**Background**

Hospital laboratories separate serum proteins on agarose gel to find abnormal bands. By hand, each gel is moved between power pack, stain dish, oven and scanner, and ties up a technician. We need an automated benchtop agarose gel electrophoresis system. The technician loads samples and a gel film, and a computer starts the run.

**Goals**

- 1 to 12 samples a run, loaded with a multichannel pipette of 9 mm pitch; result within an hour, unattended.
- Method: apply, separate at up to 300 V and 30 mA with the gel at 20 °C, fix at 65 °C, stain, destain, dry, read density.
- Stain bath of at most 120 ml, covering the gel between its buffer ridges.

**Constraints**

- Film: polyester, 69 x 99 x 0.2 mm, with a gel of 56 x 79 x 1 mm and two buffer ridges 7 mm wide, 71 mm apart.
- Closed, at most 500 mm wide and 450 mm deep. Must open under a shelf 600 mm above the bench.
- At most 25 kg.
- The cover opens with at most 40 N straight up, and stays open.
- Opening it cuts high voltage, heating and motion through two independent channels before a finger gets in. IEC 61010-1 applies.
- A spilled bath stays inside and off the electronics.
- Wetted parts withstand 5% acetic acid and bleach. Room at 15 to 30 °C.
- Connections: 230 V 50 Hz, USB, reagent and waste hoses of 3 mm bore, drain hose of 6 mm bore, 32 mm extract pipe.
- 150 a year. Unit cost at most €4,000; tooling at most €20,000 in all.

We are a small instrument maker with our own assembly and test room. Regional suppliers cast, mould, machine, print, form sheet and wire, make circuit boards and finish surfaces; the rest comes from catalogues.

The designer's answer:

## Twelve samples on a gel 56 mm wide

Twelve lanes at 9 mm pitch need about 104 mm, so the samples go on as two rows of six. The plate has 2 x 6 wells, and a six-blade comb works twice, with a wash between.

The gel must lie flat to be loaded and run, but a bath, a dryer and a scanner can all work on an upright gel. That decides the layout.

| Choice | Taken | Rejected, and why |
|---|---|---|
| Handling | A holder carries the film from station to station | Fixed gel, with fluids and air brought to it: acid, hot air and 300 V electrodes share one sealed chamber |
| Stations | One flat, three upright slots | All flat: 4 x 113 mm of holder plus 56 mm for samples and wash is 508 mm, over the 500 before any walls |
| Cover | Hood hinged on top, 100 mm behind the front | Whole top hinged at the rear: it rises to nearly 800 mm, into the shelf |
| Chassis | 3 mm aluminium | 3 mm steel: 0.45 m² of panels gain 7 kg, about 26 kg in all. 1.5 mm steel is light enough, but gives an M3 thread three turns |
| Reading | Six lamps and six photodiodes | Camera: needs viewing distance and even lighting, while the lift already scans the film |

## Two axes, and no gripper

The holder hangs from two trunnions in open hooks. To lay it down, the lift sets its toe in the corner of the nest, and both axes lower its head along an arc. This saves a tilt motor and a gripper. One trunnion is 5 mm and the other 3 mm; the front hook has a 4.3 mm gate, so the holder hangs only one way round.

The hooks need 307 mm of traverse, from reader to nest, and the rail gives 315 mm between stops. The lift needs about 127 mm, to scan the gel up to its upper ridge, and has 130 mm. A toothed belt moves the traverse 40 mm a turn. The lift has a screw of 8 mm with 2 mm lead: its thread rises at about 5°, so friction holds the load while the motors are off during migration. At 200 steps a turn it scans in steps of 0.01 mm.

A hanging holder can swing. Funnels 29 mm wide over the three slots catch a toe 11 mm off plumb.

The comb floats in the yoke. It stands on the gel with its own 36 g, 0.35 N, so a step error can't drive it in. Whether it marks the gel is to be tested.

## Cooling through the film, and keeping 300 V in

The film floats in grooves 1.2 mm high, so the cold plate carries it, not the holder. At full output the gel makes 300 V x 0.03 A = 9 W. Through 0.2 mm of polyester over 56 x 71 mm that costs 2 to 3 K. A Peltier module cools the plate, then reverses to fix. The plate weighs 0.23 kg, so heating it by 45 K takes 9.3 kJ, a little over 3 minutes at 48 W.

Two graphite bars on a motor-driven lid press the ridges. The near bar is sprung and lands 0.6 mm early, so both seat. Each also presses a spring contact sunk in the polypropylene bed. Below, only the insulated lead leaves the bed, with 7.5 mm up the hole and 3 mm across to the deck: about 10 mm of creepage.

## A thin bath, and where it goes if it leaks

The tank is a slot 14 mm wide and 82 mm long. Filled to its probe it holds 95 ml; a 20 mm slot would take 136 ml and miss the limit. The holder then lifts the level by about 13 mm, to about 1 mm under the weir. An overfill runs down a pipe into the drip tray.

The tray holds 169 x 303 x 7 mm, over 350 ml, and drains through the base. A bulkhead parts the wet side from the supplies. The pumps sit behind it, so a splash wall stands between them and the controller.

In the dryer, 63 jets of 1.6 mm blow on the hanging gel. Its 4.4 g of water, ridges left out, need about 11 kJ, or 3.7 minutes if the 50 W heater lost nothing. I allow 15 minutes. An exhaust fan sends the vapour to the extract pipe.

## A hood that fits under the shelf

The hinge axis is 433 mm up and 100 mm back, so the open hood reaches 533 mm. Fingers lift it in notches in its sides, as little as 26 mm ahead of the axis. The hood's moment is 2.13 kg x 9.81 x 55 mm = 1,150 N mm, or 44 N there: too much. Two 60 N gas springs, 5.6 mm from the axis, each push about 66 N when compressed, less friction, and bring it to (1,150 - 2 x 66 x 5.6) / 26 = 16 N. To lift it unaided they would need 1,150 / (2 x 5.6) = 103 N each, so its weight keeps it shut. Open, one alone gives 60 x 42 = 2,520 N mm against 2.13 x 9.81 x 87 = 1,820 of weight, and holds it up if the other loses its gas; a 30 N spring would give 1,260 and let it fall.

A coded magnetic switch with two channels sits 212 mm below the axis. Its magnet stops 3 mm short, and it has let go by 10 mm: 7 / 212 is 1.9° of opening, a gap of 9 mm at the front edge. On the controller, each channel is to drop its own relay, with the two contacts in series.

## Making 150 a year without moulds

The bed, tank, tray, guide plate, sample plate, trough and holder would need seven moulds. At €5,000 or more each they break the tooling budget, so these are milled.

| Pieces | Material | Process | What it asks of the shape |
|---|---|---|---|
| Hood, shell, roof, plinth | Steel DC01, 1.5 mm | Laser, brake (but for the flat roof), weld, powder coat | One thickness, edges broken on the flat blank |
| Deck, bulkhead, rear panel, carriage, lift arm, lid bracket | Aluminium 5052-H32, 3 mm | Laser, brake, drill, tap | Holes clear of bends |
| Bed, tank, tray, guide plate, sample plate, trough | PP | Mill | Round inside corners, few set-ups |
| Gel holder | PVDF, for acid and heat together | Mill | A way in for the groove cutter |
| Yoke, comb | Stainless steel 316 | Laser; yoke bent, comb welded | Slots wider than the sheet is thick |
| Cold plate, reader block | Aluminium 6061-T6 | Mill, anodise | Flat thermal faces |
| Dryer duct, flue socket | PA12 | Sinter, seal with epoxy paint | Open for powder removal |
| Lid shaft, heat sink, electrodes, pipes | Aluminium, graphite, PP | Saw from stock | Constant section |
| Window | Acrylic | Laser, hot bend | Wide radii |

Motors, rails, belt, pumps, fans, heater, Peltier module, supplies, switches, hinges, gas springs and the hot-surface label are bought.

## Building from the base up

1. Posts, feet, tray and bulkhead go on the plinth; then pumps, supplies and controller.
2. The deck is built up on the bench with all its stations, then lowered in and screwed.
3. Traverse, carriage, lift and yoke follow, then the rear panel, flue and pump hatch.
4. Comb, holder and plates are loaded. Shell, roof and hood go on last as one cover.

## Check against the brief

| Target | Verdict |
|---|---|
| 12 samples, 9 mm pitch | Met: 2 x 6 wells |
| Result within an hour | To be tested; drying is the least certain step |
| Film of 69 x 99 x 0.2 mm | Met as drawn: the holder's grooves are 69.3 mm across, 1.2 mm high and 110 mm long to the open head |
| 300 V, 30 mA | Met by the bought module's rating |
| 20 °C and 65 °C, in a room at 15 to 30 °C | To be tested |
| Connections | Met: 3 mm and 6 mm hose barbs, 32 mm flue, mains inlet, USB |
| Bath of 120 ml, gel covered between ridges | Met: 95 ml, covered by about 2 mm |
| 500 x 450 mm closed | Met: 454 mm over screw heads, 377 mm with flue |
| Opens under 600 mm | Met: 533 mm |
| 25 kg | Met by estimate: about 19 kg |
| 40 N to open, stays open | Met by calculation: 16 N at the worst grip; one spring alone holds it up |
| Cut-off on opening | Geometry met: off by 1.9°, at a gap of 9 mm, too narrow for the 12 mm test finger; that every load drops out, the Peltier module too, and IEC 61010-1 are to be tested |
| Spilled bath contained | Met by volume: over 350 ml for 95 ml; splashes to be tested, above all through the bulkhead's 135 x 90 mm opening for wires and air, which needs a baffle if they reach the controller |
| Acid and bleach | To be tested, above all the painted nylon duct, which must become PP if its paint fails |
| Unit cost and tooling | Not costed; served by sheet metal, milling and stock sections in place of moulds. Both must be added up from suppliers' quotes before release |

Weak spots:

- The cold plate may still be at 65 °C when the hood opens. A label on the deck in front of it bears the hot-surface symbol, which IEC 61010-1 accepts for a surface that must be hot to do its work. Whether the label is enough stays open until the risk assessment; if not, the hood needs a lock that waits for the plate to cool.
- The weir margin is thin, so a slight overfill reaches the tray: the pump adds 1 mm in 0.9 s. The weir must rise; its spillway has 5 mm left up to the deck.
- The open hood stands 160 mm out over the front. The laboratories are still to be asked whether that is in their way.
- The hood rises by itself from about 4°, and takes a push of about 16 N at its front edge to close. Open, both springs press it on the hinge stops with 2 x 60 x 42 - 1,820 = 3,220 N mm. Whether the stops bear that, and whether the hood stays shut when knocked, is to be tested. If not, it needs stronger hinges or a catch, which the model lacks.
- The Peltier driver chip on the controller may run hot.
- The large panels' edges must be brushed as flat blanks, because they are too big to tumble.

design.py (build123d, millimetres) builds the pieces and their assembly, and ends with product, the parts list, where each made piece names the folder of its shop programs. Part 1 of 3:

FILE: design.py
"""Automated benchtop agarose gel electrophoresis system."""

import math

from build123d import *


# Housing. Its pieces and the chassis share one origin: on the bench, under the middle of the front.
HALF, CHAMFER, DEPTH = 225, 45, 360
FRONT = HALF - CHAMFER
FOOT_D, FOOT_H, FOOT_X, FOOT_Y = 24, 25, 160, (20, 335)
PLINTH_Z, SEAM_Z, BROW_Z, TOP_Z = 50, 172, 359, 425
SETBACK, GAP = 45, 1  # of the sloping brow; half the gap round the hood
SKIN, PLATE = 1.5, 3  # steel covers, aluminium chassis
EDGE_BREAK = 0.3  # brushed onto the cut edges of the large outer panels
INNER, FLOOR_Z, CEILING_Z = HALF - SKIN, FOOT_H + SKIN, TOP_Z - SKIN
WINDOW_Z, WINDOW_X, WINDOW_R = (199, 312), (-173, -127), (24, 20)  # foot and head; the slanted end's corners, upper and lower
WINDOW_Y, PANE, LAP = 80, 3, 10  # its end on the right cheek
HINGE_X, HINGE_Y, HINGE_L, HINGE_W, BARREL, LEAF = 161, 100, 46, 54, 16, 8
HINGE_Z, HOOD_OPEN, GRIP_Y, GRIP_Z = TOP_Z + BARREL / 2, 90, (50, 74), 184

# Gas springs: they carry 70% of the shut hood, one alone holds it open, and they are then 3 short of fully out
STAY_L, STAY_STROKE, STAY_BODY, STAY_X, BALL_RISE = 185, 60, 90, 215, 9
STAY_TOP, STAY_BACK = (-1, -45), 12  # from the hinge
STAY_A = (HINGE_Y + STAY_TOP[0], HINGE_Z + STAY_TOP[1])
STAY_B = (HINGE_Y + STAY_BACK, HINGE_Z - STAY_TOP[0] - math.sqrt((STAY_L - 3) ** 2 - (STAY_BACK - STAY_TOP[1]) ** 2))
STAY_SHUT = math.dist(STAY_A, STAY_B)
STAY_ROD, STAY_CORD, STAY_SQUEEZE, STAY_GROOVE = 6, 1.5, 0.2, 2  # the rod; its seal's cord, how far the rod presses that in, and the groove's width
STAY_SEAL_D = STAY_ROD + 2 * (STAY_CORD - STAY_SQUEEZE)

# Mains switch: in each pole a sprung plunger in the rocker snaps over the crest of a contact blade
ROCKER_Y, ROCKER_Z, ROCKER_TILT, ROCKER_HEEL, ROCKER_PIN, POLES = 14, 2, 9, (8.2, -3), (1.2, 15), (-3.5, 3.5)
CLICK_D, CLICK_ARM, CLICK_STEM, CLICK_SEAT = 3, 9.5, 8.5, 5.5  # the plunger; from the pivot to the middle of its round tip, to its guide's end and to its back
CLICK_SPRING_D, CLICK_WIRE, CLICK_RATE, CLICK_FREE, CLICK_FITTED = 2.8, 0.3, 0.66, 9.5, 6
POLE_L, POLE_W, POLE_T, POLE_SLOPE = 12, 4.5, 0.5, 12  # the blade
CREST = (CLICK_ARM * math.cos(math.radians(ROCKER_TILT + POLE_SLOPE)) + CLICK_D / 2) / math.cos(math.radians(POLE_SLOPE))

# Chassis
DECK_Z, WALL_Y, WALL_TOP, FLANGE = 165, 232, 378, 23
UNDER_Z, BACK_Y, REAR_Y = DECK_Z - PLATE, WALL_Y + PLATE, DEPTH - SKIN
LINE_Y = 110  # the middle of all stations
BUMPER_L, BUMPER_H, BUMPER_Z = 340, 3, (168, 184)  # it backs the shell's top edge and stops the hood
POST_D, SPACER_H, GROMMET_HOLE, RIM_Y, RIM_Z = 16, 25, 20, 78, (32, 72)
GUARD_X, GUARD_Y, GUARD_TOP = INNER - 8, (42, 135), 198  # behind the finger notches: room for a fingertip, and no way past
SIDE_X, CLINCH_D, FOOT_NUT_D = INNER - 0.5, 5.4, 8.7  # the shell slides over the chassis; both are screwed into M4 clinch nuts
REED, REED_Y, REED_Z, MAGNET_T = (26, 36, 13), 109, 221, 7  # the hood switch; its magnet stops 3 short of it
BOARD_L, BOARD_W, BOARD_T, USB_X = 160, 96, 1.6, 18
PUMP_X, PUMP_Z, PUMP_EARS, PUMP_BARBS, PORT_Z = (-104, -46, 12), 128, 48, 16, 70
SUCTION, DELIVERY = -1, 1  # a pump's barbs
REAGENTS = {"Destain": SUCTION, "Stain": SUCTION, "Waste": DELIVERY}  # the barb that leads to the rear port; the other leads to the tank
TRAY_X, TRAY_Y, TRAY_H, TRAY_FLOOR, TRAY_RIM, TRAY_STEP, SPLASH_TOP, DRAIN_D = (-142, 48), (40, 351), 12, 5, 7, 2, 144, 8
HATCH_X, HATCH_Z, HATCH_LAP = (-135, 36), (96, 166), 15

# Gel holder and film, measured from the trunnions along the lanes
HOLDER_L, HOLDER_W, HOLDER_T, HEAD, EARS = 108, 76, 6, 5, 103
FILM_X, FILM_W, FILM_T, GEL_T, GEL_W, GEL_X = (6, 105), 69, 0.2, 1, 56, (16, 95)
RIDGE_X, RIDGE_H = (20, 91), 3.5  # the soft ridges are drawn as the electrodes press them
GROOVE_Z, GROOVE_Y, GROOVE_END, GROOVE_R, LIP, LIP_X = (-0.5, 0.7), FILM_W / 2 + 0.15, FILM_X[1] - 0.5, 5, 2.5, (2, 97)  # the film floats in the grooves, and so lies on the cold plate
LANES = [9 * (k - 2.5) for k in range(6)]  # multichannel pipette pitch
TRUNNION_D, KEY_D, TRUNNION_IN, TRUNNION_OUT, CONE, LAND = 3, 5, 9, 8, 2.5, 0.3

# Stations along the deck, heights above it
READER_X, DRYER_X, TANK_X, TROUGH_X, SAMPLE_X, NEST_X, LID_X = -160, -110, -68, -28, 5, 42, 172
GEL_Z, BED_X, BED_W, BED_H, SHELF_H, SEAT_Z, NEST_LEAD = 20, (-47, 155), 100, 23.5, 13, 9, 1.5
NEST_Z, SEAL, SEAL_SEAT, SQUEEZE = GEL_Z - HOLDER_T / 2, 3, 3.5, 0.25
WARE_L, WARE_W, WARE_H, WARE_KEY = 76, 28, 14, 6
PLAY, LEAD_IN, PRESS, TIP_ROOM = 0.3, 0.8, 0.1, 5  # in the plastic pieces
WELL_D, WELL_H, WELL_ROWS, BATH_H, BLOTTER_H = 6.5, 2, (-4.5, 4.5), 10, 4
COLD_X, COLD_L, COLD_W, PELTIER, PELTIER_T = NEST_X + sum(GEL_X) / 2, GEL_X[1] - GEL_X[0], 57, 40, 4
COLD_H, SENSOR_X, SENSOR_D, SENSOR_L = GEL_Z + PLATE - PELTIER_T, 35, 4, 18
SINK_W, SINK_L, SINK_H, SINK_BASE = 60, 100, 33, 5
CONTACT_Y, CONTACT_D, CONTACT_L, CONTACT_RISE, LEAD_HOLE = 44, 4, 16, 1, 3  # only the insulated lead leaves the bed: 10 of creepage to the deck
BAR_W, BAR_H, BAR_L, BAR_HOLE, BAR_GAP, FLOAT = 8, 8, 118, 3.3, 3, 0.6  # the near bar is sprung and lands first; the far one stops the lid
SPRING_D, SPRING_WIRE, SPRING_COILS, SPRING_FREE = 5, 0.3, 3, 6.2
LID_W, LID_T, SHAFT, LID_OPEN = 96, 4, 12, 94
LID_Z, LUG_Y = BED_H + BAR_H + BAR_GAP - SHAFT / 2, (-53, 56)
SHAFT_Y = (LUG_Y[0] + PLATE + 1.3, LUG_Y[1] - PLATE - 1)
TANK_GAP, TANK_W, TANK_WALL, TANK_COVER, TANK_Z, TANK_PORTS = 14, 82, 8, 4, (-126, -0.5), (-115, -104, -93)
TANK_BACK, TANK_ROOM, LEVEL_Z, WEIR_Z, OVERFLOW_D, OVERFLOW_WALL = 6, 1, -22.5, -8, 8, 1
DUCT_X, DUCT_L, DUCT_H, DUCT_WALL, HEATER_T, BLOWER_T, EXTRACTOR_T = (-28, 22), 88, 119, 1.5, 20, 20, 10
JET_X, JET_Z, JET_D, JET_PITCH, AIR_X, AIR_Y, AIR_Z = 7, -41, 1.6, 9, (-33, 9), 57, -94
FLUE_D, FLUE_WALL, FLUE_L, FLUE_NECK, FLUE_HOLE, SHIELD_T = 32, 1.8, 185, 15, 37, 3
GUIDE_X, GUIDE_W, GUIDE_H, GUIDE_BASE, THROAT, FUNNEL = (-181, -49), 96, 17, 3, 13, 30
READER_W, READER_L, READER_H, READER_SLOT, BEAM_Z, RECESS = 28, 114, 22, (11, 80), -12, (64, 12, 3)
CARD_L, CARD_Y, CARD_HOLES, READER_LEAD = 92, (-30, 9), (-41, 41), 1.5

# Gantry
RAIL_H, RAIL_PITCH, BLOCK_L, BLOCK_W, BLOCK_H, BLOCK_HOLES = 8, 25, 45.4, 27, 13, 20  # miniature guide 12, long
X_RAIL_L, X_RAIL_X, X_RAIL_Z, Z_RAIL_L, Z_RAIL_Z = 360, -13, 290, 175, 280
BELT_X, BELT_Z, BELT_OFF, BELT_W, BELT_T, PULLEY_R, PULLEY_TRAVEL = (-206, 190), 335, 6.5, 6, 0.9, 6.11, 40  # GT2, 20 teeth
HOOK_X, HOOK_Z, UNHOOK, COMB_X, COMB_Z, YOKE_W = 8, 301, 3.6, -14.5, 9, 112
MOTOR_Z, ARM_Z, BLOCK_Z, SCREW_Y, SCREW_L, LEAD = 386, 365, 342, -31, 150, 2
FACE_Y = WALL_Y - BLOCK_H - PLATE  # the carriage's front
STOP_D, STOP_L, STOP_GAP, X_DOG, Z_DOG = 6, 12, 0.5, (-10, 218), (27, 326)
CAR_X = TANK_X - HOOK_X
X_RANGE = [X_RAIL_X + s * ((X_RAIL_L - BLOCK_L) / 2 + STOP_GAP) - CAR_X for s in (-1, 1)]
Z_RANGE = [Z_RAIL_Z + s * ((Z_RAIL_L - BLOCK_L) / 2 + STOP_GAP) - BLOCK_Z for s in (-1, 1)]
NEMA17, NEMA14 = (42.3, 34, 31), (35, 34, 26)  # side, length, screw pitch
SWITCH_T, SWITCH_FREE, SWITCH_IN, PLUNGER_X = 6.4, 8.9, 0.9, -2.5
BLADE_T, BLADE_W, SPINE_T, SPINE_Z = 0.3, 4.6, 0.8, (11, 25)

X, Y, Z = Vector(1, 0, 0), Vector(0, 1, 0), Vector(0, 0, 1)
CUT, SIDES = Mode.SUBTRACT, (-1, 1)


def at(x, y, z, out=Z, along=None):
    """A place whose z axis points out."""
    return Plane((x, y, z), x_dir=along or (Y if out.X else X), z_dir=out).location


def on(place, places):
    return [place * p for p in places]


def square(pitch, z, out=Z):
    return [at(x * pitch / 2, y * pitch / 2, z, out) for x in SIDES for y in SIDES]


def rect(x0, x1, y0, y1, r=0):
    return [(x0, y0, r), (x1, y0, r), (x1, y1, r), (x0, y1, r)]


def centred(length, width, r=0, x=0, y=0):
    return rect(x - length / 2, x + length / 2, y - width / 2, y + width / 2, r)


def pad(outline, z0, z1, plane=Plane.XY, mode=Mode.ADD):
    """Sketches an outline of corners (x, y) or (x, y, radius), and extrudes it from z0 to z1 above the plane."""
    with BuildSketch(plane.offset(z0)) as sketch:
        Polygon(*[p[:2] for p in outline], align=None)
        for x, y, r in [p for p in outline if p[2:] and p[2]]:
            fillet(sketch.vertices().sort_by_distance((x, y, 0))[0], r)
    extrude(sketch.sketch, z1 - z0, dir=plane.z_dir, mode=mode)


def boss(d, z0, z1, places=(Location(),), mode=Mode.ADD):
    with Locations(*on_each(places, Pos(0, 0, (z0 + z1) / 2))):
        Cylinder(d / 2, z1 - z0, mode=mode)


def on_each(places, shift):
    return [p * shift for p in places]


def bore(d, places, depth=10):
    boss(d, -depth, 0, places, CUT)


def slots(d, places, depth=10):
    """Screw holes that leave 1.5 of setting each way along their y axis."""
    with BuildSketch(*map(Plane, places)) as sketch:
        SlotCenterToCenter(3, d, rotation=90)
    extrude(sketch.sketch, -depth, mode=CUT)


def turned(*profile):
    """Revolves corners (diameter, z) about z."""
    with BuildSketch(Plane.XZ) as sketch:
        Polygon(*[(d / 2, z) for d, z in profile], align=None)
    revolve(sketch.sketch, Axis.Z)


def folded(t, *walls, beside=(), r=None):
    """Sheet metal from the outer corners of its walls. Each wall is bent from the first earlier one that it meets; other meeting edges, and those of the walls beside it, are left as vees for welding."""
    outer = (r or t) + t
    whole = [Face(Wire.make_polygon(w)) for w in (*walls, *beside)]
    middle = sum((f.center() for f in whole), Vector()) / len(whole)
    out = [f.normal_at() * math.copysign(1, f.normal_at().dot(f.center() - middle)) for f in whole]
    faces, bends = list(whole), {}
    for b in range(len(whole)):
        for a in range(min(b, len(walls))):
            for e in [e for e in whole[b].edges() if whole[a].distance_to(e @ 0.4) + whole[a].distance_to(e @ 0.6) < 1e-6]:
                bent, angle = b < len(walls) and b not in bends, out[a].get_angle(out[b])
                back = (outer if bent else t) * math.tan(math.radians(angle / 2)) + 0.05 * (not bent)
                way = out[a].cross(out[b]).normalized()
                steps = out[a].cross(way) * back, way.cross(out[b]) * back
                p, q = e @ 0 - (e % 0) * outer, e @ 1 + (e % 0) * outer
                for k, step in zip((a, b), steps):
                    faces[k] = faces[k].cut(Face(Wire.make_polygon([p, q, q + step, p + step]))).faces().sort_by(SortBy.AREA)[-1]
                if bent:
                    bends[b] = a, Axis(p + steps[0] - out[a] * outer, way), angle
    solids = [Solid.extrude(f, n * -t) for f, n in zip(faces[: len(walls)], out)]
    for b, (a, axis, angle) in bends.items():
        spans = [[(Vector(v) - axis.position).dot(axis.direction) for v in faces[k].vertices() if (Vector(v) - axis.position - out[k] * outer).cross(axis.direction).length < 1e-4] for k in (a, b)]
        p, q = [axis.position + axis.direction * s for s in (max(map(min, spans)), min(map(max, spans)))]
        solids.append(Solid.revolve(Face(Wire.make_polygon([p + out[a] * outer, q + out[a] * outer, q + out[a] * (outer - t), p + out[a] * (outer - t)])), angle, axis))
    add(solids[0].fuse(*solids[1:], tol=1e-5).clean())


def break_edges(t, size):
    """Breaks the cut edges on both sides of a housing panel. Bend reliefs, screw holes and weld seams stay square."""
    normals = {}
    for face in faces():
        for e in face.edges():
            normals.setdefault(e, []).append(face.normal_at(e @ 0.5))
    cut = [e for e, n in normals.items() if abs(n[0].dot(n[-1])) < 0.01 and round(e.length / t, 3) not in (1, 2) and not (e.is_closed and e.radius < 5)]
    if size:
        chamfer([e for e in cut if all(seam.distance_to(e @ 0.5) > 3 * SKIN for seam in WELD_SEAMS)], size)


def upright(a, b, z0, z1):
    return [(*a, z0), (*b, z0), (*b, z1), (*a, z1)]


def level(outline, z):
    return [(*p[:2], z) for p in outline]


def mirrored(outline):
    """An outline's right half, and its left half after it."""
    return outline + [(-x, *rest) for x, *rest in outline[::-1]]


ALONG_Y = Plane(origin=(0, 0, 0), x_dir=X, z_dir=-Y)  # x and z, toward the front
DECK = Pos(0, LINE_Y, DECK_Z)
COLD, SINK = DECK * Pos(COLD_X, 0, GEL_Z - COLD_H), DECK * Pos(COLD_X, 0, -PLATE)
TANK, DUCT, READER = DECK * Pos(TANK_X, 0, 0), DECK * Pos(DRYER_X, 0, -PLATE), DECK * Pos(READER_X, 0, -PLATE)
SENSORS = [COLD * Pos(s * SENSOR_X, 0, -6) for s in SIDES]
EXHAUST, INTAKE = [at(x, AIR_Y, AIR_Z, Y) for x in AIR_X]
HEATER, FLUE = INTAKE * Pos(0, 0, SHIELD_T), DUCT * EXHAUST * Pos(0, 0, EXTRACTOR_T)
OVERFLOW, DRAIN = at(1, -57.5, WEIR_Z), at(-44, 325, FLOOR_Z, -Z)
GUIDE_PINS = [Pos((READER_X + DRYER_X) / 2, s * 35, 0) for s in SIDES]
CARDS = [at(s * (READER_W / 2 + BOARD_T), 0, BEAM_Z, X * -s, Y * -s) for s in SIDES]  # lamp, detector
PIVOT = DECK * Pos(LID_X, 0, LID_Z)
LID, LID_MOTOR = PIVOT * Rot(0, LID_OPEN, 0), at(0, LUG_Y[1], 0, -Y, Z)
CAR = Pos(CAR_X, FACE_Y, 0)
X_RAIL, Z_RAIL = at(X_RAIL_X, WALL_Y, X_RAIL_Z, -Y), at(0, 0, Z_RAIL_Z, -Y, Z)
X_BLOCK, Z_BLOCK = at(0, PLATE + BLOCK_H, X_RAIL_Z, -Y), at(0, 0, BLOCK_Z, -Y, Z)
X_MOTOR, IDLER, Z_MOTOR = at(BELT_X[1], BACK_Y, BELT_Z, -Y), at(BELT_X[0], WALL_Y, BELT_Z, -Y), at(0, SCREW_Y, MOTOR_Z, -Z, Y * -1)
YOKE = Pos(CAR_X, LINE_Y, HOOK_Z)
HOLDER, COMB = YOKE * Pos(HOOK_X, 0, 0) * Rot(0, 90, 0), YOKE * at(COMB_X, 0, COMB_Z, X)
TRUNNIONS = [at(0, s * EARS / 2, 0, Y * s) for s in SIDES]
PRESSED = SWITCH_FREE - SWITCH_IN
HOOD_SWITCH, MAGNET = at(GUARD_X - PLATE, REED_Y, REED_Z, -X), at(GUARD_X - PLATE - REED[2] / 2, HINGE_Y - GAP, REED_Z, Y)
X_SWITCH = at(CAR_X + X_RANGE[1] + X_DOG[0] + STOP_D / 2 + PRESSED, WALL_Y, X_DOG[1] - PLUNGER_X, -Y, Z)
Z_SWITCH = at(Z_DOG[0] + PLUNGER_X, 0, Z_DOG[1] + Z_RANGE[1] + STOP_D / 2 + PRESSED, -Y, -X)
BOARD = Pos(132, 305, FLOOR_Z + SPACER_H)
SUPPLY, HV_UNIT = at(0, BACK_Y, 290, Y, -Z), at(110, BACK_Y, 190, Y, -X)
INLET, CASE_FAN = at(-90, REAR_Y, 200, Y, -X), at(120, REAR_Y - PLATE, 190, -Y)
ROCKER_PIVOT, ROD_SEAL = at(0, ROCKER_Y, ROCKER_Z, -Y), at(STAY_BODY + 4, 0, BALL_RISE, X)  # in the inlet; in the rod guide of a gas spring
PUMPS = [at(x, BACK_Y, PUMP_Z, Y, -X) for x in PUMP_X]
PORTS = [at(x - side * PUMP_BARBS / 2, REAR_Y, PORT_Z, Y) for x, side in zip(PUMP_X, REAGENTS.values())]
BARBS = [at(0, TANK_W / 2 + TANK_WALL, z, Y) for z in TANK_PORTS]
GROMMET, FLUE_GROMMET = at(195, WALL_Y, 210, -Y), at(FLUE.position.X, REAR_Y, FLUE.position.Z, Y)
HINGES = [Pos(s * HINGE_X, HINGE_Y, TOP_Z) for s in SIDES]
FEET = [Pos(s * FOOT_X, y, FOOT_H) for y in FOOT_Y for s in SIDES]
CONTACTS = [Pos(NEST_X + x, CONTACT_Y, BED_H) for x in RIDGE_X]
BARS = [Pos(NEST_X + x - LID_X, 0, SHAFT / 2 - BAR_GAP - lead) for x, lead in zip(RIDGE_X, (0, FLOAT))]
STUDS = [at(s * (STAY_X - PLATE), *p, X * -s, Vector(0, *STAY_B) - Vector(0, *STAY_A)) for p in (STAY_A, STAY_B) for s in SIDES]
X_STOPS = [X_RAIL * Pos(s * ((X_RAIL_L + STOP_D) / 2 + STOP_GAP), 0, 0) for s in SIDES]
Z_STOPS = [Z_RAIL * Pos(s * ((Z_RAIL_L + STOP_D) / 2 + STOP_GAP), 0, 0) for s in SIDES]
DOGS = [at(X_DOG[0], PLATE, X_DOG[1], Y), at(Z_DOG[0], -BLOCK_H, Z_DOG[1], Y)]
LID_STOP = Rot(0, LID_OPEN, 0) * at(-24, LUG_Y[1] - PLATE, SHAFT / 2 + LID_T + STOP_D / 2, -Y)
MOUNT_H = 4.5
TIES = {  # of cables, on each panel; the wires run along x
    "Deck": {**{f"deck {k}": at(x, 183, UNDER_Z, -Z) for k, x in enumerate((35, -25, -122), 1)},
             "cold": at(152, 180, UNDER_Z, -Z, Y), "high": at(COLD_X, 208, UNDER_Z, -Z, Y), "side": at(205, 150, DECK_Z, Z, Y)},
    "Bulkhead": {**{f"wall {k}": at(x, BACK_Y, z, Y, Z) for k, (x, z) in enumerate([(203, 158), (175, 265), (50, 155), (180, 162)], 1)},
                 **{f"pumps {k}": at(x + 29, WALL_Y, 149, -Y) for k, x in enumerate(PUMP_X, 1)}},
    "Rear panel": {f"rear {k}": at(x, REAR_Y - PLATE, z, -Y, along) for k, (x, z, along) in enumerate([(35, 370, Z), (110, 400, X), (185, 300, Z), (185, 165, Z), (-175, 150, Z), (-40, 245, X)], 1)},
}
MOUNTS = {name: place for places in TIES.values() for name, place in places.items()}

# Screw seats, each in its unit's frame with z out of the head
SHELL_SCREWS = [at(s * HALF, y, z, X * s) for y, z in ((65, 61), (160, 182), (WALL_Y + 14, 75), (WALL_Y + 14, 360), (REAR_Y - 14, 75), (REAR_Y - 14, 360)) for s in SIDES]
REAR_SCREWS = [at(x, DEPTH, 40, Y) for x in (-120, 0, 120)]
WALL_SCREWS = [at(x, WALL_Y + 14, FOOT_H, -Z) for x in (-203, -180, 70, 180)]
TRAY_SCREWS = [at(TRAY_X[0] + TRAY_RIM, y, FOOT_H, -Z) for y in (100, 290)]
HATCH_SCREWS = [at(x + s * 8, DEPTH, z - t * 8, Y) for s, x in zip(SIDES, HATCH_X) for t, z in zip(SIDES, HATCH_Z)]
DECK_SCREWS = [at(x, WALL_Y - PLATE, 177, -Y) for x in (-190, -55, 55, 203)]
POST_SCREWS = [at(s * FOOT_X, FOOT_Y[0], DECK_Z) for s in SIDES]
HINGE_SCREWS = [[h * at(x, side * 16, -SKIN - PLATE, -Z) for h in HINGES for x in (-14, 14)] for side in SIDES]  # hood, roof
BOARD_HOLES = [at(x, y, BOARD_T) for x in (-75, 0, 75) for y in (-43, 43)]
SPACER_SCREWS = on_each(on(BOARD, BOARD_HOLES), at(0, 0, -BOARD_T - SPACER_H - SKIN, -Z))
SUPPLY_SCREWS = [at(x, y, -PLATE, -Z) for x in (-58.5, 58.5) for y in (-38.5, 38.5)]
HV_SCREWS = [at(s * 35, 0, 3) for s in SIDES]
INLET_SCREWS = [at(s * 20, 0, 3) for s in SIDES]
PUMP_SCREWS = [at(s * PUMP_EARS / 2, 0, 3) for s in SIDES]
SWITCH_SCREWS = [at(s * 4.75, 0, SWITCH_T + 0.3) for s in SIDES]
REED_SCREWS, MAGNET_SCREWS = [at(19, s * 11, REED[2]) for s in SIDES], [at(0, s * 11, -SKIN, -Z) for s in SIDES]
EARTHS = {"rear": at(-135, REAR_Y, 200, Y), "wall": at(-175, WALL_Y, 130, -Y), "plinth": at(-195, 290, FOOT_H, -Z),
          "bay": at(-206, BACK_Y, 225, Y), "deck": at(-205, 175, UNDER_Z, -Z), "shell": at(-HALF, 175, 235, -X)}
EARTH_SEATS = {name: place * at(0, 0, -t, -Z) for (name, place), t in zip(EARTHS.items(), (PLATE, PLATE, SKIN, PLATE, PLATE, SKIN))}
SIDE_NUTS = on_each(SHELL_SCREWS, at(0, 0, SIDE_X - PLATE - HALF, -Z))
CLINCH = {
    "Plinth rim": on_each(SIDE_NUTS[:2], Pos(0, 0, SKIN - PLATE)),
    "Deck": SIDE_NUTS[2:4],
    "Bulkhead": SIDE_NUTS[4:8] + on_each(WALL_SCREWS, at(0, 0, -SKIN - PLATE, -Z)) + on_each(DECK_SCREWS, at(0, 0, -2 * PLATE, -Z)),
    "Rear panel": SIDE_NUTS[8:] + on_each(REAR_SCREWS + HATCH_SCREWS, at(0, 0, -SKIN - PLATE, -Z)),
}
BED_SCREWS = [at(x, s * 44, -PLATE, -Z) for x in (29, 146) for s in SIDES] + [at(-11.5, s * 44, -PLATE, -Z) for s in SIDES]
SINK_SCREWS = [at(0, s * 42, -SINK_BASE, -Z) for s in SIDES]
COLD_SCREWS = [at(0, s * 24, -SINK_BASE, -Z) for s in SIDES]
SINK_FAN = at(0, 0, -SINK_H, -Z)
TANK_SCREWS = [at(TANK_BACK / 2, y, 0) for y in (-70, 62)]
PROBES = [at(0, TANK_W / 2 + TANK_WALL, z, Y) for z in (LEVEL_Z, 2 * LEVEL_Z)]  # in the end wall, clear of the holder
DUCT_SCREWS = [at(0, s * 52, PLATE) for s in SIDES]
READER_SCREWS = [at(0, s * 52, PLATE) for s in SIDES]
CARD_SCREWS = [at(x, 0, 0, -Z) for x in CARD_HOLES]
BRACKET_SCREWS = [at(0, y, -PLATE - LID_Z, -Z) for y in (-35, 35)]
LID_SCREWS = [at(0, y, SHAFT / 2 + LID_T) for y in (-30, 0, 22)]
BAR_SEATS = [Pos(0, s * (BAR_L - 9) / 2, 0) for s in SIDES]  # beside the bed
BAR_SCREWS = on_each(BAR_SEATS, at(0, 0, -BAR_H, -Z))
BAR_NUTS = [Pos(bar.position.X, 0, SHAFT / 2 + LID_T) * seat for bar in BARS for seat in BAR_SEATS]
SET_SCREW = at(0, LUG_Y[1] - 16, -SHAFT / 2, -Z)
X_RAIL_SCREWS = [at(k * RAIL_PITCH, 0, 3.5) for k in (-7, -5, -2, 3, 5, 7)]
Z_RAIL_SCREWS = [at(k * RAIL_PITCH, 0, 3.5) for k in (-3, -2, -1, 3)]
BLOCK_SCREWS = square(BLOCK_HOLES, BLOCK_H + PLATE)
CLAMP_SCREWS = [at(s * 10, 0, BELT_Z - 15, -Y) for s in SIDES]
NUT_SCREWS = [at(s * 8, SCREW_Y, ARM_Z - PLATE, -Z) for s in SIDES]
YOKE_SCREWS = [at(0, y, ARM_Z - PLATE - SKIN - HOOK_Z, -Z) for y in (-25, 5, 35)]

PLAN = mirrored([(FRONT, 0), (HALF, CHAMFER), (HALF, DEPTH)])
BROW_CORNERS = [[(s * FRONT, 0, BROW_Z), (s * HALF, CHAMFER, BROW_Z), (s * HALF, CHAMFER + SETBACK, TOP_Z), (s * FRONT, SETBACK, TOP_Z)] for s in SIDES]
CORNER_PLANES = [Plane(c[0], x_dir=(s, 1, 0), z_dir=Vector(s, 1, 0).cross(Vector(c[3]) - Vector(c[0]))).offset(SKIN * (s < 0)) for s, c in zip(SIDES, BROW_CORNERS)]
ROOF = level(rect(-HALF, HALF, HINGE_Y + GAP, DEPTH), TOP_Z)
HOOD_WALLS = [
    upright((-FRONT, 0), (FRONT, 0), SEAM_Z + GAP, BROW_Z),
    *[upright((s * FRONT, 0), (s * HALF, CHAMFER), SEAM_Z + GAP, BROW_Z) for s in SIDES],
    mirrored([(FRONT, 0, BROW_Z), (FRONT, SETBACK, TOP_Z)]),
    level(mirrored([(FRONT, SETBACK), (HALF, CHAMFER + SETBACK), (HALF, HINGE_Y - GAP)]), TOP_Z),
    *[[(s * HALF, y, z) for y, z in ((CHAMFER, SEAM_Z + GAP), (HINGE_Y - GAP, SEAM_Z + GAP), (HINGE_Y - GAP, TOP_Z), (CHAMFER + SETBACK, TOP_Z), (CHAMFER, BROW_Z))] for s in SIDES],
    upright((HALF, HINGE_Y - GAP), (HALF - 28, HINGE_Y - GAP), REED_Z - 20, REED_Z + 20),  # carries the switch's magnet
]
SHELL_WALLS = [
    upright((-FRONT, 0), (FRONT, 0), PLINTH_Z, SEAM_Z - GAP),
    *[upright((s * FRONT, 0), (s * HALF, CHAMFER), PLINTH_Z, SEAM_Z - GAP) for s in SIDES],
    *[[(s * HALF, y, z) for y, z in ((CHAMFER, PLINTH_Z), (DEPTH, PLINTH_Z), (DEPTH, TOP_Z), (HINGE_Y + GAP, TOP_Z), (HINGE_Y + GAP, SEAM_Z - GAP), (CHAMFER, SEAM_Z - GAP))] for s in SIDES],
]
CHEEK_SEAM_Y = GRIP_Y[0] + 5
WELD_SEAMS = [
    *map(Wire.make_polygon, BROW_CORNERS),
    *[Edge.make_line((s * HALF, CHAMFER + SETBACK, TOP_Z), (s * HALF, DEPTH, TOP_Z)) for s in SIDES],
    *[Edge.make_line((*corner, FOOT_H), (*corner, PLINTH_Z)) for corner in PLAN],
    Edge.make_line((HALF, CHEEK_SEAM_Y, GRIP_Z), (HALF, CHEEK_SEAM_Y, WINDOW_Z[0])),
]


# Housing


def make_plinth(edge_break=EDGE_BREAK):
    with BuildPart() as plinth:
        folded(SKIN, level(PLAN, FOOT_H), *[upright(a, b, FOOT_H, PLINTH_Z) for a, b in zip(PLAN, PLAN[1:] + PLAN[:1])])
        boss(6.6, 0, SKIN, FEET[:2], CUT)
        boss(FOOT_NUT_D, 0, SKIN, FEET[2:], CUT)
        boss(16, 0, SKIN, [DRAIN], CUT)
        bore(4.5, WALL_SCREWS + REAR_SCREWS + TRAY_SCREWS + [EARTHS["plinth"]])
        bore(3.4, SPACER_SCREWS)
        with BuildSketch(Plane.XY.offset(FOOT_H)):  # air slots under the heat sink and beside the dryer
            with Locations((COLD_X, LINE_Y), (-FRONT, LINE_Y + 70)):
                with GridLocations(11, 0, 7, 1):
                    SlotOverall(70, 5, rotation=90)
        extrude(amount=SKIN, mode=CUT)
        break_edges(SKIN, edge_break)
    return plinth.part


def make_plinth_rim():
    """It laps inside the shell's front"""
    corner = FRONT - SKIN * math.tan(math.radians(22.5))
    path = [(corner, SKIN), (SIDE_X, SKIN + SIDE_X - corner), (SIDE_X, RIM_Y)]
    with BuildPart() as rim:
        folded(SKIN, upright((-corner, SKIN), path[0], *RIM_Z), *[upright((s * a[0], a[1]), (s * b[0], b[1]), *RIM_Z) for a, b in zip(path, path[1:]) for s in SIDES])
        bore(CLINCH_D, CLINCH["Plinth rim"], SKIN)
    return rim.part


def make_shell(edge_break=EDGE_BREAK):
    with BuildPart() as shell:
        folded(SKIN, *SHELL_WALLS, beside=[ROOF])
        bore(5, SHELL_SCREWS)
        bore(4.5, [EARTHS["shell"]])
        break_edges(SKIN, edge_break)
    return shell.part


def make_roof(edge_break=EDGE_BREAK):
    with BuildPart() as roof:
        pad(rect(-INNER + 0.05, INNER - 0.05, HINGE_Y + GAP, DEPTH), CEILING_Z, TOP_Z)
        bore(5.5, HINGE_SCREWS[1])
        break_edges(SKIN, edge_break)
    return roof.part


def make_hood(edge_break=EDGE_BREAK):
    (low, high), (upper, lower) = WINDOW_Z, WINDOW_X
    with BuildPart() as hood:
        folded(SKIN, *HOOD_WALLS, beside=BROW_CORNERS)
        pad([(upper, high, WINDOW_R[0]), (lower, low, WINDOW_R[1]), (HALF, low), (HALF, high)], -CHAMFER - 5, 0, ALONG_Y, CUT)
        pad([(CHAMFER, low), (WINDOW_Y, low, 15), (WINDOW_Y, high, 15), (CHAMFER, high)], FRONT, HALF, Plane.YZ, CUT)
        pad(rect(*GRIP_Y, SEAM_Z - 5, GRIP_Z, 3), -HALF, HALF, Plane.YZ, CUT)  # finger notches
        pad(rect(CHEEK_SEAM_Y, CHEEK_SEAM_Y + 0.5, SEAM_Z, low), FRONT, HALF, Plane.YZ, CUT)  # a seam, welded after bending
        bore(5.5, HINGE_SCREWS[0])
        bore(3.4, on(MAGNET, MAGNET_SCREWS))
        break_edges(SKIN, edge_break)
    return hood.part


def make_hood_corner():
    with BuildPart() as corner:
        local = [[CORNER_PLANES[1].to_local_coords(Vector(p)) for p in wall] for wall in (BROW_CORNERS[1], *HOOD_WALLS[:-1])]
        folded(SKIN, local[0], beside=local[1:])
        fillet(corner.edges().filter_by(Axis.Z), 1)
    return corner.part


def make_window():
    inset = SKIN * math.tan(math.radians(22.5))
    path = [(WINDOW_X[0], SKIN), (FRONT - inset, SKIN), (INNER, CHAMFER + inset), (INNER, WINDOW_Y + LAP)]
    with BuildPart() as window:
        folded(PANE, *[upright(a, b, WINDOW_Z[0] - LAP, WINDOW_Z[1] + LAP) for a, b in zip(path, path[1:])], r=4)
    return window.part


def make_stay_bar(y0, y1, ear, eye, screws):
    """A backing bar under the hinges, with an ear at each end for a gas spring's ball stud."""
    with BuildPart() as bar:
        folded(PLATE, level(rect(-STAY_X, STAY_X, y0, y1), CEILING_Z), *[[(s * STAY_X, y, z) for y, z in ear] for s in SIDES])
        bore(5.5, screws)
        bore(6.5, eye)
    return bar.part


def make_hood_bar():
    y0, y1, (y, z) = HINGE_Y - 21, HINGE_Y - 3, STAY_A
    ear = [(y0, CEILING_Z), (y1, CEILING_Z), (y1, z + 24), (y + 9, z + 6), (y + 9, z - 9), (y - 9, z - 9), (y0, z + 14)]
    return make_stay_bar(y0 - 4, y1, ear, STUDS[:2], HINGE_SCREWS[0])


def make_roof_bar():
    y, z = STAY_B
    y0, y1 = HINGE_Y + 16, HINGE_Y + 40
    ear = [(y0, CEILING_Z), (y1, CEILING_Z), (y1, z + 90), (y + 10, z - 10), (y - 10, z - 10), (y - 10, z + 10), (y0, z + 90)]
    return make_stay_bar(HINGE_Y + 3, y1, ear, STUDS[2:], HINGE_SCREWS[1])


# Chassis


def make_deck():
    lip, (front, rear), high = SKIN + BUMPER_H, GUARD_Y, REED_Z + REED[1] / 2
    with BuildPart() as deck:
        folded(
            PLATE,
            level(mirrored([(FRONT - 2, lip), (GUARD_X, front), (GUARD_X, rear + 6), (SIDE_X, rear + 6), (SIDE_X, WALL_Y)]), UNDER_Z),
            upright((-FRONT + 8, lip), (FRONT - 8, lip), UNDER_Z, UNDER_Z + FLANGE),
            upright((-INNER + 10, WALL_Y), (INNER - 10, WALL_Y), UNDER_Z, UNDER_Z + FLANGE),
            *[upright((s * SIDE_X, 150), (s * SIDE_X, WALL_Y - 10), UNDER_Z, GUARD_TOP) for s in SIDES],
            upright((-GUARD_X, front), (-GUARD_X, rear), UNDER_Z, GUARD_TOP),
            [(GUARD_X, y, z) for y, z in ((front, UNDER_Z), (rear, UNDER_Z), (rear, high), (REED_Y, high), (REED_Y, GUARD_TOP), (front, GUARD_TOP))],  # carries the hood switch
        )
        openings = [
            centred(PELTIER + 1, PELTIER + 1, 0, COLD_X),
            *[centred(24, 4, 1.5, COLD_X + 28, s * 17) for s in SIDES],
            *[centred(7, 12, 0, COLD_X, s * 22) for s in SIDES],
            centred(TANK_COVER + TANK_GAP + TANK_BACK + 2 * TANK_ROOM, TANK_W + 2 * (TANK_WALL + TANK_ROOM), 0, TANK_X + (TANK_BACK - TANK_COVER) / 2),
            centred(TANK_GAP, TANK_W, 3, DRYER_X),
            centred(READER_SLOT[0] + 3, READER_SLOT[1], 3, READER_X),
        ]
        for opening in openings:
            pad(opening, -PLATE, 0, Plane(DECK), CUT)
        bore(9, on(DECK, CONTACTS) + on_each(SENSORS, Pos(0, 0, SENSOR_L)), 30)
        bore(6.6, POST_SCREWS)
        bore(4.5, DECK_SCREWS + on(DECK, BED_SCREWS) + on(TANK, TANK_SCREWS) + on(READER, READER_SCREWS) + [EARTHS["deck"]])
        bore(3.4, on(DUCT, DUCT_SCREWS) + on(PIVOT, BRACKET_SCREWS))
        bore(CLINCH_D, CLINCH["Deck"], PLATE)
        bore(3, on(SINK, SINK_SCREWS) + on(DECK, GUIDE_PINS) + on(HOOD_SWITCH, REED_SCREWS), 20)
    return deck.part


def make_post():
    length = UNDER_Z - FLOOR_Z
    with BuildPart() as post:
        boss(POST_D, 0, length)
        bore(6, [at(0, 0, 0, -Z), at(0, 0, length)], 22)
    return post.part


def make_bulkhead():
    with BuildPart() as wall:
        folded(
            PLATE,
            upright((-SIDE_X, WALL_Y), (SIDE_X, WALL_Y), FLOOR_Z, WALL_TOP),
            level(rect(-INNER + 10, INNER - 10, WALL_Y, WALL_Y + FLANGE), FLOOR_Z),
            *[upright((s * SIDE_X, WALL_Y), (s * SIDE_X, WALL_Y + FLANGE), FLOOR_Z + 10, WALL_TOP) for s in SIDES],
        )
        arch = [(-168, 0), (TRAY_X[1] + 3, 0), (TRAY_X[1] + 3, 42, 12), (20, 100, 12), (-168, 100, 12)]  # for tray, flue and hoses
        for opening in arch, rect(60, 195, 60, 150, 12):  # the second for wires and cooling air
            pad(opening, -WALL_Y - FLANGE, -WALL_Y, ALONG_Y, CUT)
        with BuildSketch(Plane(X_MOTOR)):  # the motor slides to tighten the belt
            SlotCenterToCenter(4, 22.5)
            with GridLocations(NEMA17[2], NEMA17[2], 2, 2):
                SlotCenterToCenter(4, 3.4)
        extrude(amount=PLATE, mode=CUT)
        bore(29, PUMPS)
        bore(GROMMET_HOLE, [GROMMET])
        bore(3.4, on(SUPPLY, SUPPLY_SCREWS))
        bore(CLINCH_D, CLINCH["Bulkhead"], PLATE)
        bore(4.5, [EARTHS["wall"], EARTHS["bay"]])
        bore(4, [IDLER])
        bore(3, on(X_RAIL, X_RAIL_SCREWS) + X_STOPS + on(HV_UNIT, HV_SCREWS) + [s for p in PUMPS for s in on(p, PUMP_SCREWS)])
        slots(2.4, on(X_SWITCH, SWITCH_SCREWS))
    return wall.part


def make_rear_panel(edge_break=EDGE_BREAK):
    low, high = FLOOR_Z + 3.5, CEILING_Z - 2
    with BuildPart() as panel:
        folded(PLATE, upright((-SIDE_X, REAR_Y), (SIDE_X, REAR_Y), low, high), *[upright((s * SIDE_X, REAR_Y), (s * SIDE_X, REAR_Y - FLANGE), low, high) for s in SIDES])
        pad(centred(27.5, 47.5, 2), -PLATE, 0, Plane(INLET), CUT)
        pad(centred(15, 14, 1, BOARD.position.X + USB_X, BOARD.position.Z + 7), -REAR_Y, PLATE - REAR_Y, ALONG_Y, CUT)
        with BuildSketch(Plane(CASE_FAN)):  # fan grille
            for k, length in enumerate((30, 46, 54, 56, 54, 46, 30)):
                with Locations((8 * (k - 3), 0)):
                    SlotOverall(length, 5, rotation=90)
        extrude(amount=-PLATE, mode=CUT)
        pad(rect(*HATCH_X, *HATCH_Z, 6), -REAR_Y, PLATE - REAR_Y, ALONG_Y, CUT)
        bore(FLUE_HOLE, [FLUE_GROMMET])
        bore(6.6, PORTS)
        bore(CLINCH_D, CLINCH["Rear panel"], PLATE)
        bore(4.5, on(CASE_FAN, square(50, 0)) + [EARTHS["rear"]])
        bore(3, on(INLET, INLET_SCREWS))
        break_edges(PLATE, edge_break)
    return panel.part


def make_pump_hatch():
    with BuildPart() as hatch:
        pad(rect(HATCH_X[0] - HATCH_LAP, HATCH_X[1] + HATCH_LAP, HATCH_Z[0] - 5, HATCH_Z[1] + 5, 4), -DEPTH, -REAR_Y, ALONG_Y)
        bore(4.5, HATCH_SCREWS)
    return hatch.part


def make_drip_tray():
    """It lies under tank, overflow, dryer, pumps and hoses, and drains out through the plinth."""
    with BuildPart() as tray:
        pad(rect(*TRAY_X, *TRAY_Y), FLOOR_Z, FLOOR_Z + TRAY_H)
        pad(rect(TRAY_X[0] + 2 * TRAY_RIM, TRAY_X[1] - TRAY_RIM, TRAY_Y[0] + 4, TRAY_Y[1] - 4, 12), FLOOR_Z + TRAY_FLOOR, FLOOR_Z + TRAY_H, mode=CUT)
        pad(rect(TRAY_X[1] - TANK_COVER, TRAY_X[1], *TRAY_Y), FLOOR_Z + TRAY_H - TRAY_STEP, FLOOR_Z + TRAY_H, mode=CUT)
        bore(DRAIN_D, [DRAIN])
        bore(4, TRAY_SCREWS, SKIN + TRAY_H)
    return tray.part


def make_splash_wall():
    """It stands in a step of the tray's rim, between pumps and controller."""
    with BuildPart() as wall:
        pad(rect(BACK_Y + 1, TRAY_Y[1], FLOOR_Z + TRAY_H - TRAY_STEP, SPLASH_TOP), TRAY_X[1] - TANK_COVER, TRAY_X[1], Plane.YZ)
    return wall.part


def make_controller():
    with BuildPart() as board:
        pad(centred(BOARD_L, BOARD_W), 0, BOARD_T)
        bore(3.2, BOARD_HOLES)
    return board.part


# Gantry. Carriage, arm and belt clamp have their origin under the middle of the carriage's front


def make_carriage():
    shelf = [(-23, PLATE), (-23, SCREW_Y - 23), (23, SCREW_Y - 23), (23, -20), (54, -20), (54, 70), (42, 70), (42, PLATE)]  # its tongue carries the cable
    with BuildPart() as carriage:
        folded(PLATE, level(shelf, MOTOR_Z), upright((-23, PLATE), (36, PLATE), Z_RAIL_Z - Z_RAIL_L / 2 - 10, MOTOR_Z))
        bore(22.5, [Pos(0, SCREW_Y, MOTOR_Z)])
        bore(3.4, on(Z_MOTOR, square(NEMA17[2], PLATE)) + on(X_BLOCK, BLOCK_SCREWS) + CLAMP_SCREWS)
        bore(3, on(Z_RAIL, Z_RAIL_SCREWS) + Z_STOPS + DOGS[:1])
        slots(2.4, on(Z_SWITCH, SWITCH_SCREWS))
    return carriage.part


def make_belt_clamp():
    run, back = BELT_Z - PULLEY_R, PLATE + BLOCK_H - 2.5
    with BuildPart() as clamp:
        pad(rect(-15, 15, BELT_Z - 20, run + 4), -back, -PLATE, ALONG_Y)
        pad(rect(-15, 15, run - BELT_T, run - 0.1), -back, BELT_W + 1.2 - back, ALONG_Y, CUT)
        for k in range(-6, 7):  # these take the belt's teeth
            pad(centred(1.2, 1.6, 0, 2 * k, run - 0.1), -back, BELT_W + 1.2 - back, ALONG_Y, CUT)
        bore(2.3, CLAMP_SCREWS, back)
    return clamp.part


def make_lift_arm():
    tip, (dog_x, dog_z) = LINE_Y - FACE_Y - 33, Z_DOG
    leg = [(-15, ARM_Z), (15, ARM_Z), (15, dog_z + 6), (dog_x + 6, dog_z + 6), (dog_x + 6, dog_z - 6), (-15, dog_z - 6)]
    with BuildPart() as arm:
        folded(PLATE, level(mirrored([(15, -BLOCK_H), (15, -BLOCK_H - 8), (23, SCREW_Y + 5), (23, SCREW_Y - 8), (10, SCREW_Y - 60), (10, tip)]), ARM_Z), [(x, -BLOCK_H, z) for x, z in leg])
        bore(10.5, [Pos(0, SCREW_Y, ARM_Z)])
        bore(3.4, on(Z_BLOCK, BLOCK_SCREWS) + NUT_SCREWS)
        bore(3, on(CAR.inverse() * YOKE, YOKE_SCREWS) + DOGS[1:])
    return arm.part


def hook_outline(d):
    """A vee, in which the trunnion rubs and so damps the swing. The front hook has a gate that the thicker trunnion can't pass."""
    side, root, tip = d / 2 + 0.15, -d / math.sqrt(2), UNHOOK - 0.6 - d / 2
    roof = tip + 4.3
    gate = [(-side, roof + 9), (4.5, roof + 3), (4.5, roof + 1.5), (3, roof), (-side, roof)] if d < KEY_D else []
    vee = [(-side, root + side), (0, root), (side, root + side), (side, tip), (side + 0.5, tip), (side + 2.5, tip - 2), (side + 2.5, -6)]
    return [(HOOK_X + x, z) for x, z in [(-side, 36), *gate, *vee]]


def make_yoke():
    top, slot = ARM_Z - PLATE - HOOK_Z, BLADE_T / 2 + SPINE_T + 0.2
    seat, fork = COMB_Z + SPINE_Z[0], COMB_Z + SPINE_Z[1]
    fork = [(-2, -6), (-2, seat - 12), (COMB_X - 6, seat - 4), (COMB_X - 6, fork), (COMB_X - slot - 1.5, fork), (COMB_X - slot, fork - 2), (COMB_X - slot, seat), (COMB_X + slot, seat), (COMB_X + slot, fork - 2), (-10, fork + 6)]
    with BuildPart() as yoke:
        folded(SKIN, level(centred(20, YOKE_W), top), *[[(x, s * YOKE_W / 2, z) for x, z in [(-10, top), (10, top), (10, 44), *hook_outline(d), *fork]] for s, d in zip(SIDES, (TRUNNION_D, KEY_D))])
        slots(3.4, YOKE_SCREWS)
    return yoke.part


def comb_outline():
    """Its slanted lugs centre it between the yoke's cheeks."""
    (low, high), inside = SPINE_Z, YOKE_W / 2 - SKIN - 0.2
    return mirrored([(inside - 7, low - 3, 1), (inside - 7, low - 7, 1), (inside - 3, low - 7, 1), (inside, low), (inside + 5, low, 1), (inside + 5, high, 1), (12, high, 3), (12, high + 12, 3)])


def make_comb_spine():
    """One lies on each face of the blades, so that the comb is the same either way round."""
    with BuildPart() as spine:
        pad(comb_outline(), BLADE_T / 2, BLADE_T / 2 + SPINE_T)
    return spine.part


def make_comb_blades():
    half = BLADE_T / 2
    with BuildPart() as blades:
        pad(comb_outline(), -half, half)
        for x in LANES:
            pad(rect(x - BLADE_W / 2, x + BLADE_W / 2, 0, SPINE_Z[0]), -half, half)
            pad(centred(3.4, 0.5, 0, x, 0.65), -half, half, mode=CUT)  # a capillary slit holds the sample
    return blades.part


def make_gel_holder():
    """The film slides in from the head, under a lip along each side, down to a stop at the toe."""
    half, side, ear = HOLDER_T / 2, HOLDER_W / 2, EARS / 2
    outline = [(-HEAD, ear, 1), (HEAD, ear, 1), (HEAD, side, 3.5), (HOLDER_L, side, 4)]
    with BuildPart() as holder:
        pad(outline + [(x, -y, r) for x, y, r in outline[::-1]], -half, half)
        pad(rect(*LIP_X, LIP - GROOVE_Y, GROOVE_Y - LIP), GROOVE_Z[0], half, mode=CUT)
        for span in (-3 * HEAD, LIP_X[0]), (LIP_X[1], FILM_X[1]):
            pad(rect(*span, -GROOVE_Y, GROOVE_Y, 2.2), GROOVE_Z[0], half, mode=CUT)
        pad(rect(-3 * HEAD, GROOVE_END, -GROOVE_Y, GROOVE_Y, GROOVE_R), *GROOVE_Z, mode=CUT)
        pad(rect(GEL_X[0] - 2, GEL_X[1] + 2, -COLD_W / 2 - 1, COLD_W / 2 + 1, 4), -half, 0, mode=CUT)
        bore(TRUNNION_D - PRESS, TRUNNIONS, TRUNNION_IN + 1)
    return holder.part


def trunnion_profile(d):
    """Pressed in up to its collar, whose cone centres the holder between the hooks."""
    collar = d + 2 * CONE
    journal = [(d - 2 * LAND, TRUNNION_OUT), (d, TRUNNION_OUT - LAND), (d, LAND + CONE), (collar, LAND), (collar, 0)]
    return journal, [(TRUNNION_D, 0), (TRUNNION_D, 1 - TRUNNION_IN), (TRUNNION_D - 2 * LAND, -TRUNNION_IN)]


def make_trunnion(d):
    journal, shank = trunnion_profile(d)
    with BuildPart() as pin:
        turned((0, TRUNNION_OUT), *journal, *shank, (0, -TRUNNION_IN))
    return pin.part


# Stations


def ware(key, grow=0, x=0):
    """The outline of sample plate (-1) and trough (1), each keyed by a front corner of its own."""
    w, n, r = WARE_W / 2 + grow, WARE_L / 2 + grow, 3.2 + grow
    return [(x + key * u, v, r) for u, v in ((w, WARE_KEY - n), (w - WARE_KEY, -n), (-w, -n), (-w, n), (w, n))][::-key]


def cold_outline(grow=0, x=0):
    return centred(COLD_L + 2 * grow, COLD_W + 2 * grow, 5 + grow, x)

def make_bed():
    side, toe = HOLDER_W / 2 + PLAY, NEST_X + HOLDER_L + PLAY
    with BuildPart() as bed:
        pad(rect(*BED_X, -BED_W / 2, BED_W / 2), 0, BED_H)
        pad(rect(BED_X[0], NEST_X - 18, -BED_W / 2, BED_W / 2), SHELF_H, BED_H, mode=CUT)
        for key, x in zip(SIDES, (SAMPLE_X, TROUGH_X)):
            pad(ware(key, PLAY, x), SEAT_Z, SHELF_H, mode=CUT)
        chamfer([e for w in bed.faces().filter_by(Axis.Z).sort_by(Axis.Z)[-2].inner_wires() for e in w.edges()], LEAD_IN)
        pad(mirrored([(side, NEST_Z), (side, BED_H - NEST_LEAD), (side + NEST_LEAD, BED_H)]), NEST_X, toe, Plane.YZ, CUT)
        for span in (NEST_X - HEAD - 0.5, NEST_X + HEAD + 4), (toe - 9, toe):  # for the holder's ears, and for its toe as it tips
            pad(rect(*span, -BED_W / 2, BED_W / 2), NEST_Z, BED_H, mode=CUT)
        pad(cold_outline(PLAY, COLD_X), 0, NEST_Z, mode=CUT)
        pad(cold_outline(SEAL, COLD_X), NEST_Z - SEAL_SEAT, NEST_Z, mode=CUT)
        bore(CONTACT_D - PRESS, CONTACTS, CONTACT_L)
        bore(LEAD_HOLE, CONTACTS, BED_H)
        bore(TIP_ROOM, on(Pos(COLD_X, 0, SINK_BASE), SINK_SCREWS), 4)
        bore(4, BED_SCREWS, PLATE + 10)
    return bed.part


def make_plate_seal():
    with BuildPart() as seal:
        pad(cold_outline(SEAL + SQUEEZE), 0, SEAL)
        pad(cold_outline(-SQUEEZE), 0, SEAL, mode=CUT)
    return seal.part


def make_guide_plate():
    """It funnels the hanging holder into reader, dryer and tank, leads drips back, and lifts off its pins for washing."""
    mouth = THROAT / 2 + (GUIDE_H - GUIDE_BASE) * math.tan(math.radians(FUNNEL))
    with BuildPart() as guide:
        pad(rect(*GUIDE_X, -GUIDE_W / 2, GUIDE_W / 2, 3), 0, GUIDE_H)
        for x in READER_X, DRYER_X, TANK_X:
            pad([(x + u, z) for u, z in mirrored([(THROAT / 2, GUIDE_BASE), (mouth, GUIDE_H)])], -GUIDE_W / 2, GUIDE_W / 2, ALONG_Y, CUT)
            pad(centred(THROAT, TANK_W, 3.2, x), 0, GUIDE_BASE, mode=CUT)
        boss(STOP_D + PLAY, 0, GUIDE_H, GUIDE_PINS, CUT)
    return guide.part


def make_sample_plate():
    with BuildPart() as plate:
        pad(ware(-1), 0, WARE_H)
        bore(WELL_D, [Pos(x, y, WARE_H) for x in WELL_ROWS for y in LANES], WELL_H)
    return plate.part


def make_trough():
    with BuildPart() as trough:
        pad(ware(1), 0, WARE_H)
        pad(centred(9, 60, 3.2, -6.5), WARE_H - BATH_H, WARE_H, mode=CUT)  # wash water
        pad(centred(10, 60, 3.2, 6), WARE_H - BLOTTER_H, WARE_H, mode=CUT)  # blotter
    return trough.part


def make_cold_plate():
    with BuildPart() as plate:
        pad(cold_outline(), 0, COLD_H)
        bore(SENSOR_D + 0.1, [at(s * SENSOR_X, 0, 0, -Z) for s in SIDES], SENSOR_L - 5)
        bore(3, COLD_SCREWS, SINK_BASE + 11)
    return plate.part


def sink_section():
    fins = [(4.5, 2), (13.2, 1.6), (25, 8)]  # middle and thickness; the outer ribs take the fan's screws
    teeth = [p for x, t in fins for p in ((x - t / 2, -SINK_BASE), (x - t / 2, -SINK_H), (x + t / 2, -SINK_H), (x + t / 2, -SINK_BASE))]
    return mirrored(teeth + [(SINK_W / 2, -SINK_BASE), (SINK_W / 2, 0)])


def make_heat_sink():
    with BuildPart() as sink:
        pad(sink_section(), -SINK_L / 2, SINK_L / 2, ALONG_Y)
        bore(3.4, SINK_SCREWS + COLD_SCREWS)
        bore(4, on(SINK_FAN, square(50, 0)), 14)
    return sink.part


def make_lid_bracket():
    front, rear = LUG_Y
    plate = [(-15, -LID_Z), (15, -LID_Z), (15, -18), (22, -18), (22, 29), (4, 29), (-18, 18), (-18, -18), (-15, -18)]
    with BuildPart() as bracket:
        folded(PLATE, level(rect(-15, 15, front, rear), -LID_Z), [(x, rear, z) for x, z in plate], [(x, front, z) for x, z in mirrored([(15, -LID_Z), (15, -12), (7, 9)])])
        bore(22.5, [at(0, rear, 0, Y)])
        bore(7, [at(0, front, 0, -Y)])
        bore(3.4, on(LID_MOTOR, square(NEMA14[2], PLATE)))
        bore(3, BRACKET_SCREWS + [LID_STOP])
    return bracket.part


def make_lid_shaft():
    front, rear = SHAFT_Y
    with BuildPart() as shaft:
        pad(centred(SHAFT, SHAFT), -rear, -front, ALONG_Y)
        bore(5, [at(0, rear, 0, Y)], 22)
        bore(4.98, [at(0, front, 0, -Y)], 12)
        bore(3, LID_SCREWS, LID_T + SHAFT)
        bore(3, [SET_SCREW], SHAFT / 2)
    return shaft.part


def make_lid():
    far, near = [bar.position.X + s * BAR_W for s, bar in zip(SIDES, BARS)]
    outline = [(SHAFT / 2, LID_W / 2, 4), (near, LID_W / 2, 4), (near, BAR_L / 2 + 2, 4), (far, BAR_L / 2 + 2, 4)]
    with BuildPart() as lid:
        pad(outline + [(x, -y, r) for x, y, r in outline[::-1]], SHAFT / 2, SHAFT / 2 + LID_T)
        bore(3.4, LID_SCREWS + BAR_NUTS[:2])
        bore(3, BAR_NUTS[2:])  # these screws are locked by their nuts, and the near bar slides on them
    return lid.part


def make_electrode():
    with BuildPart() as bar:
        pad(centred(BAR_W, BAR_L), -BAR_H, 0)
        bore(BAR_HOLE, BAR_SCREWS)
    return bar.part
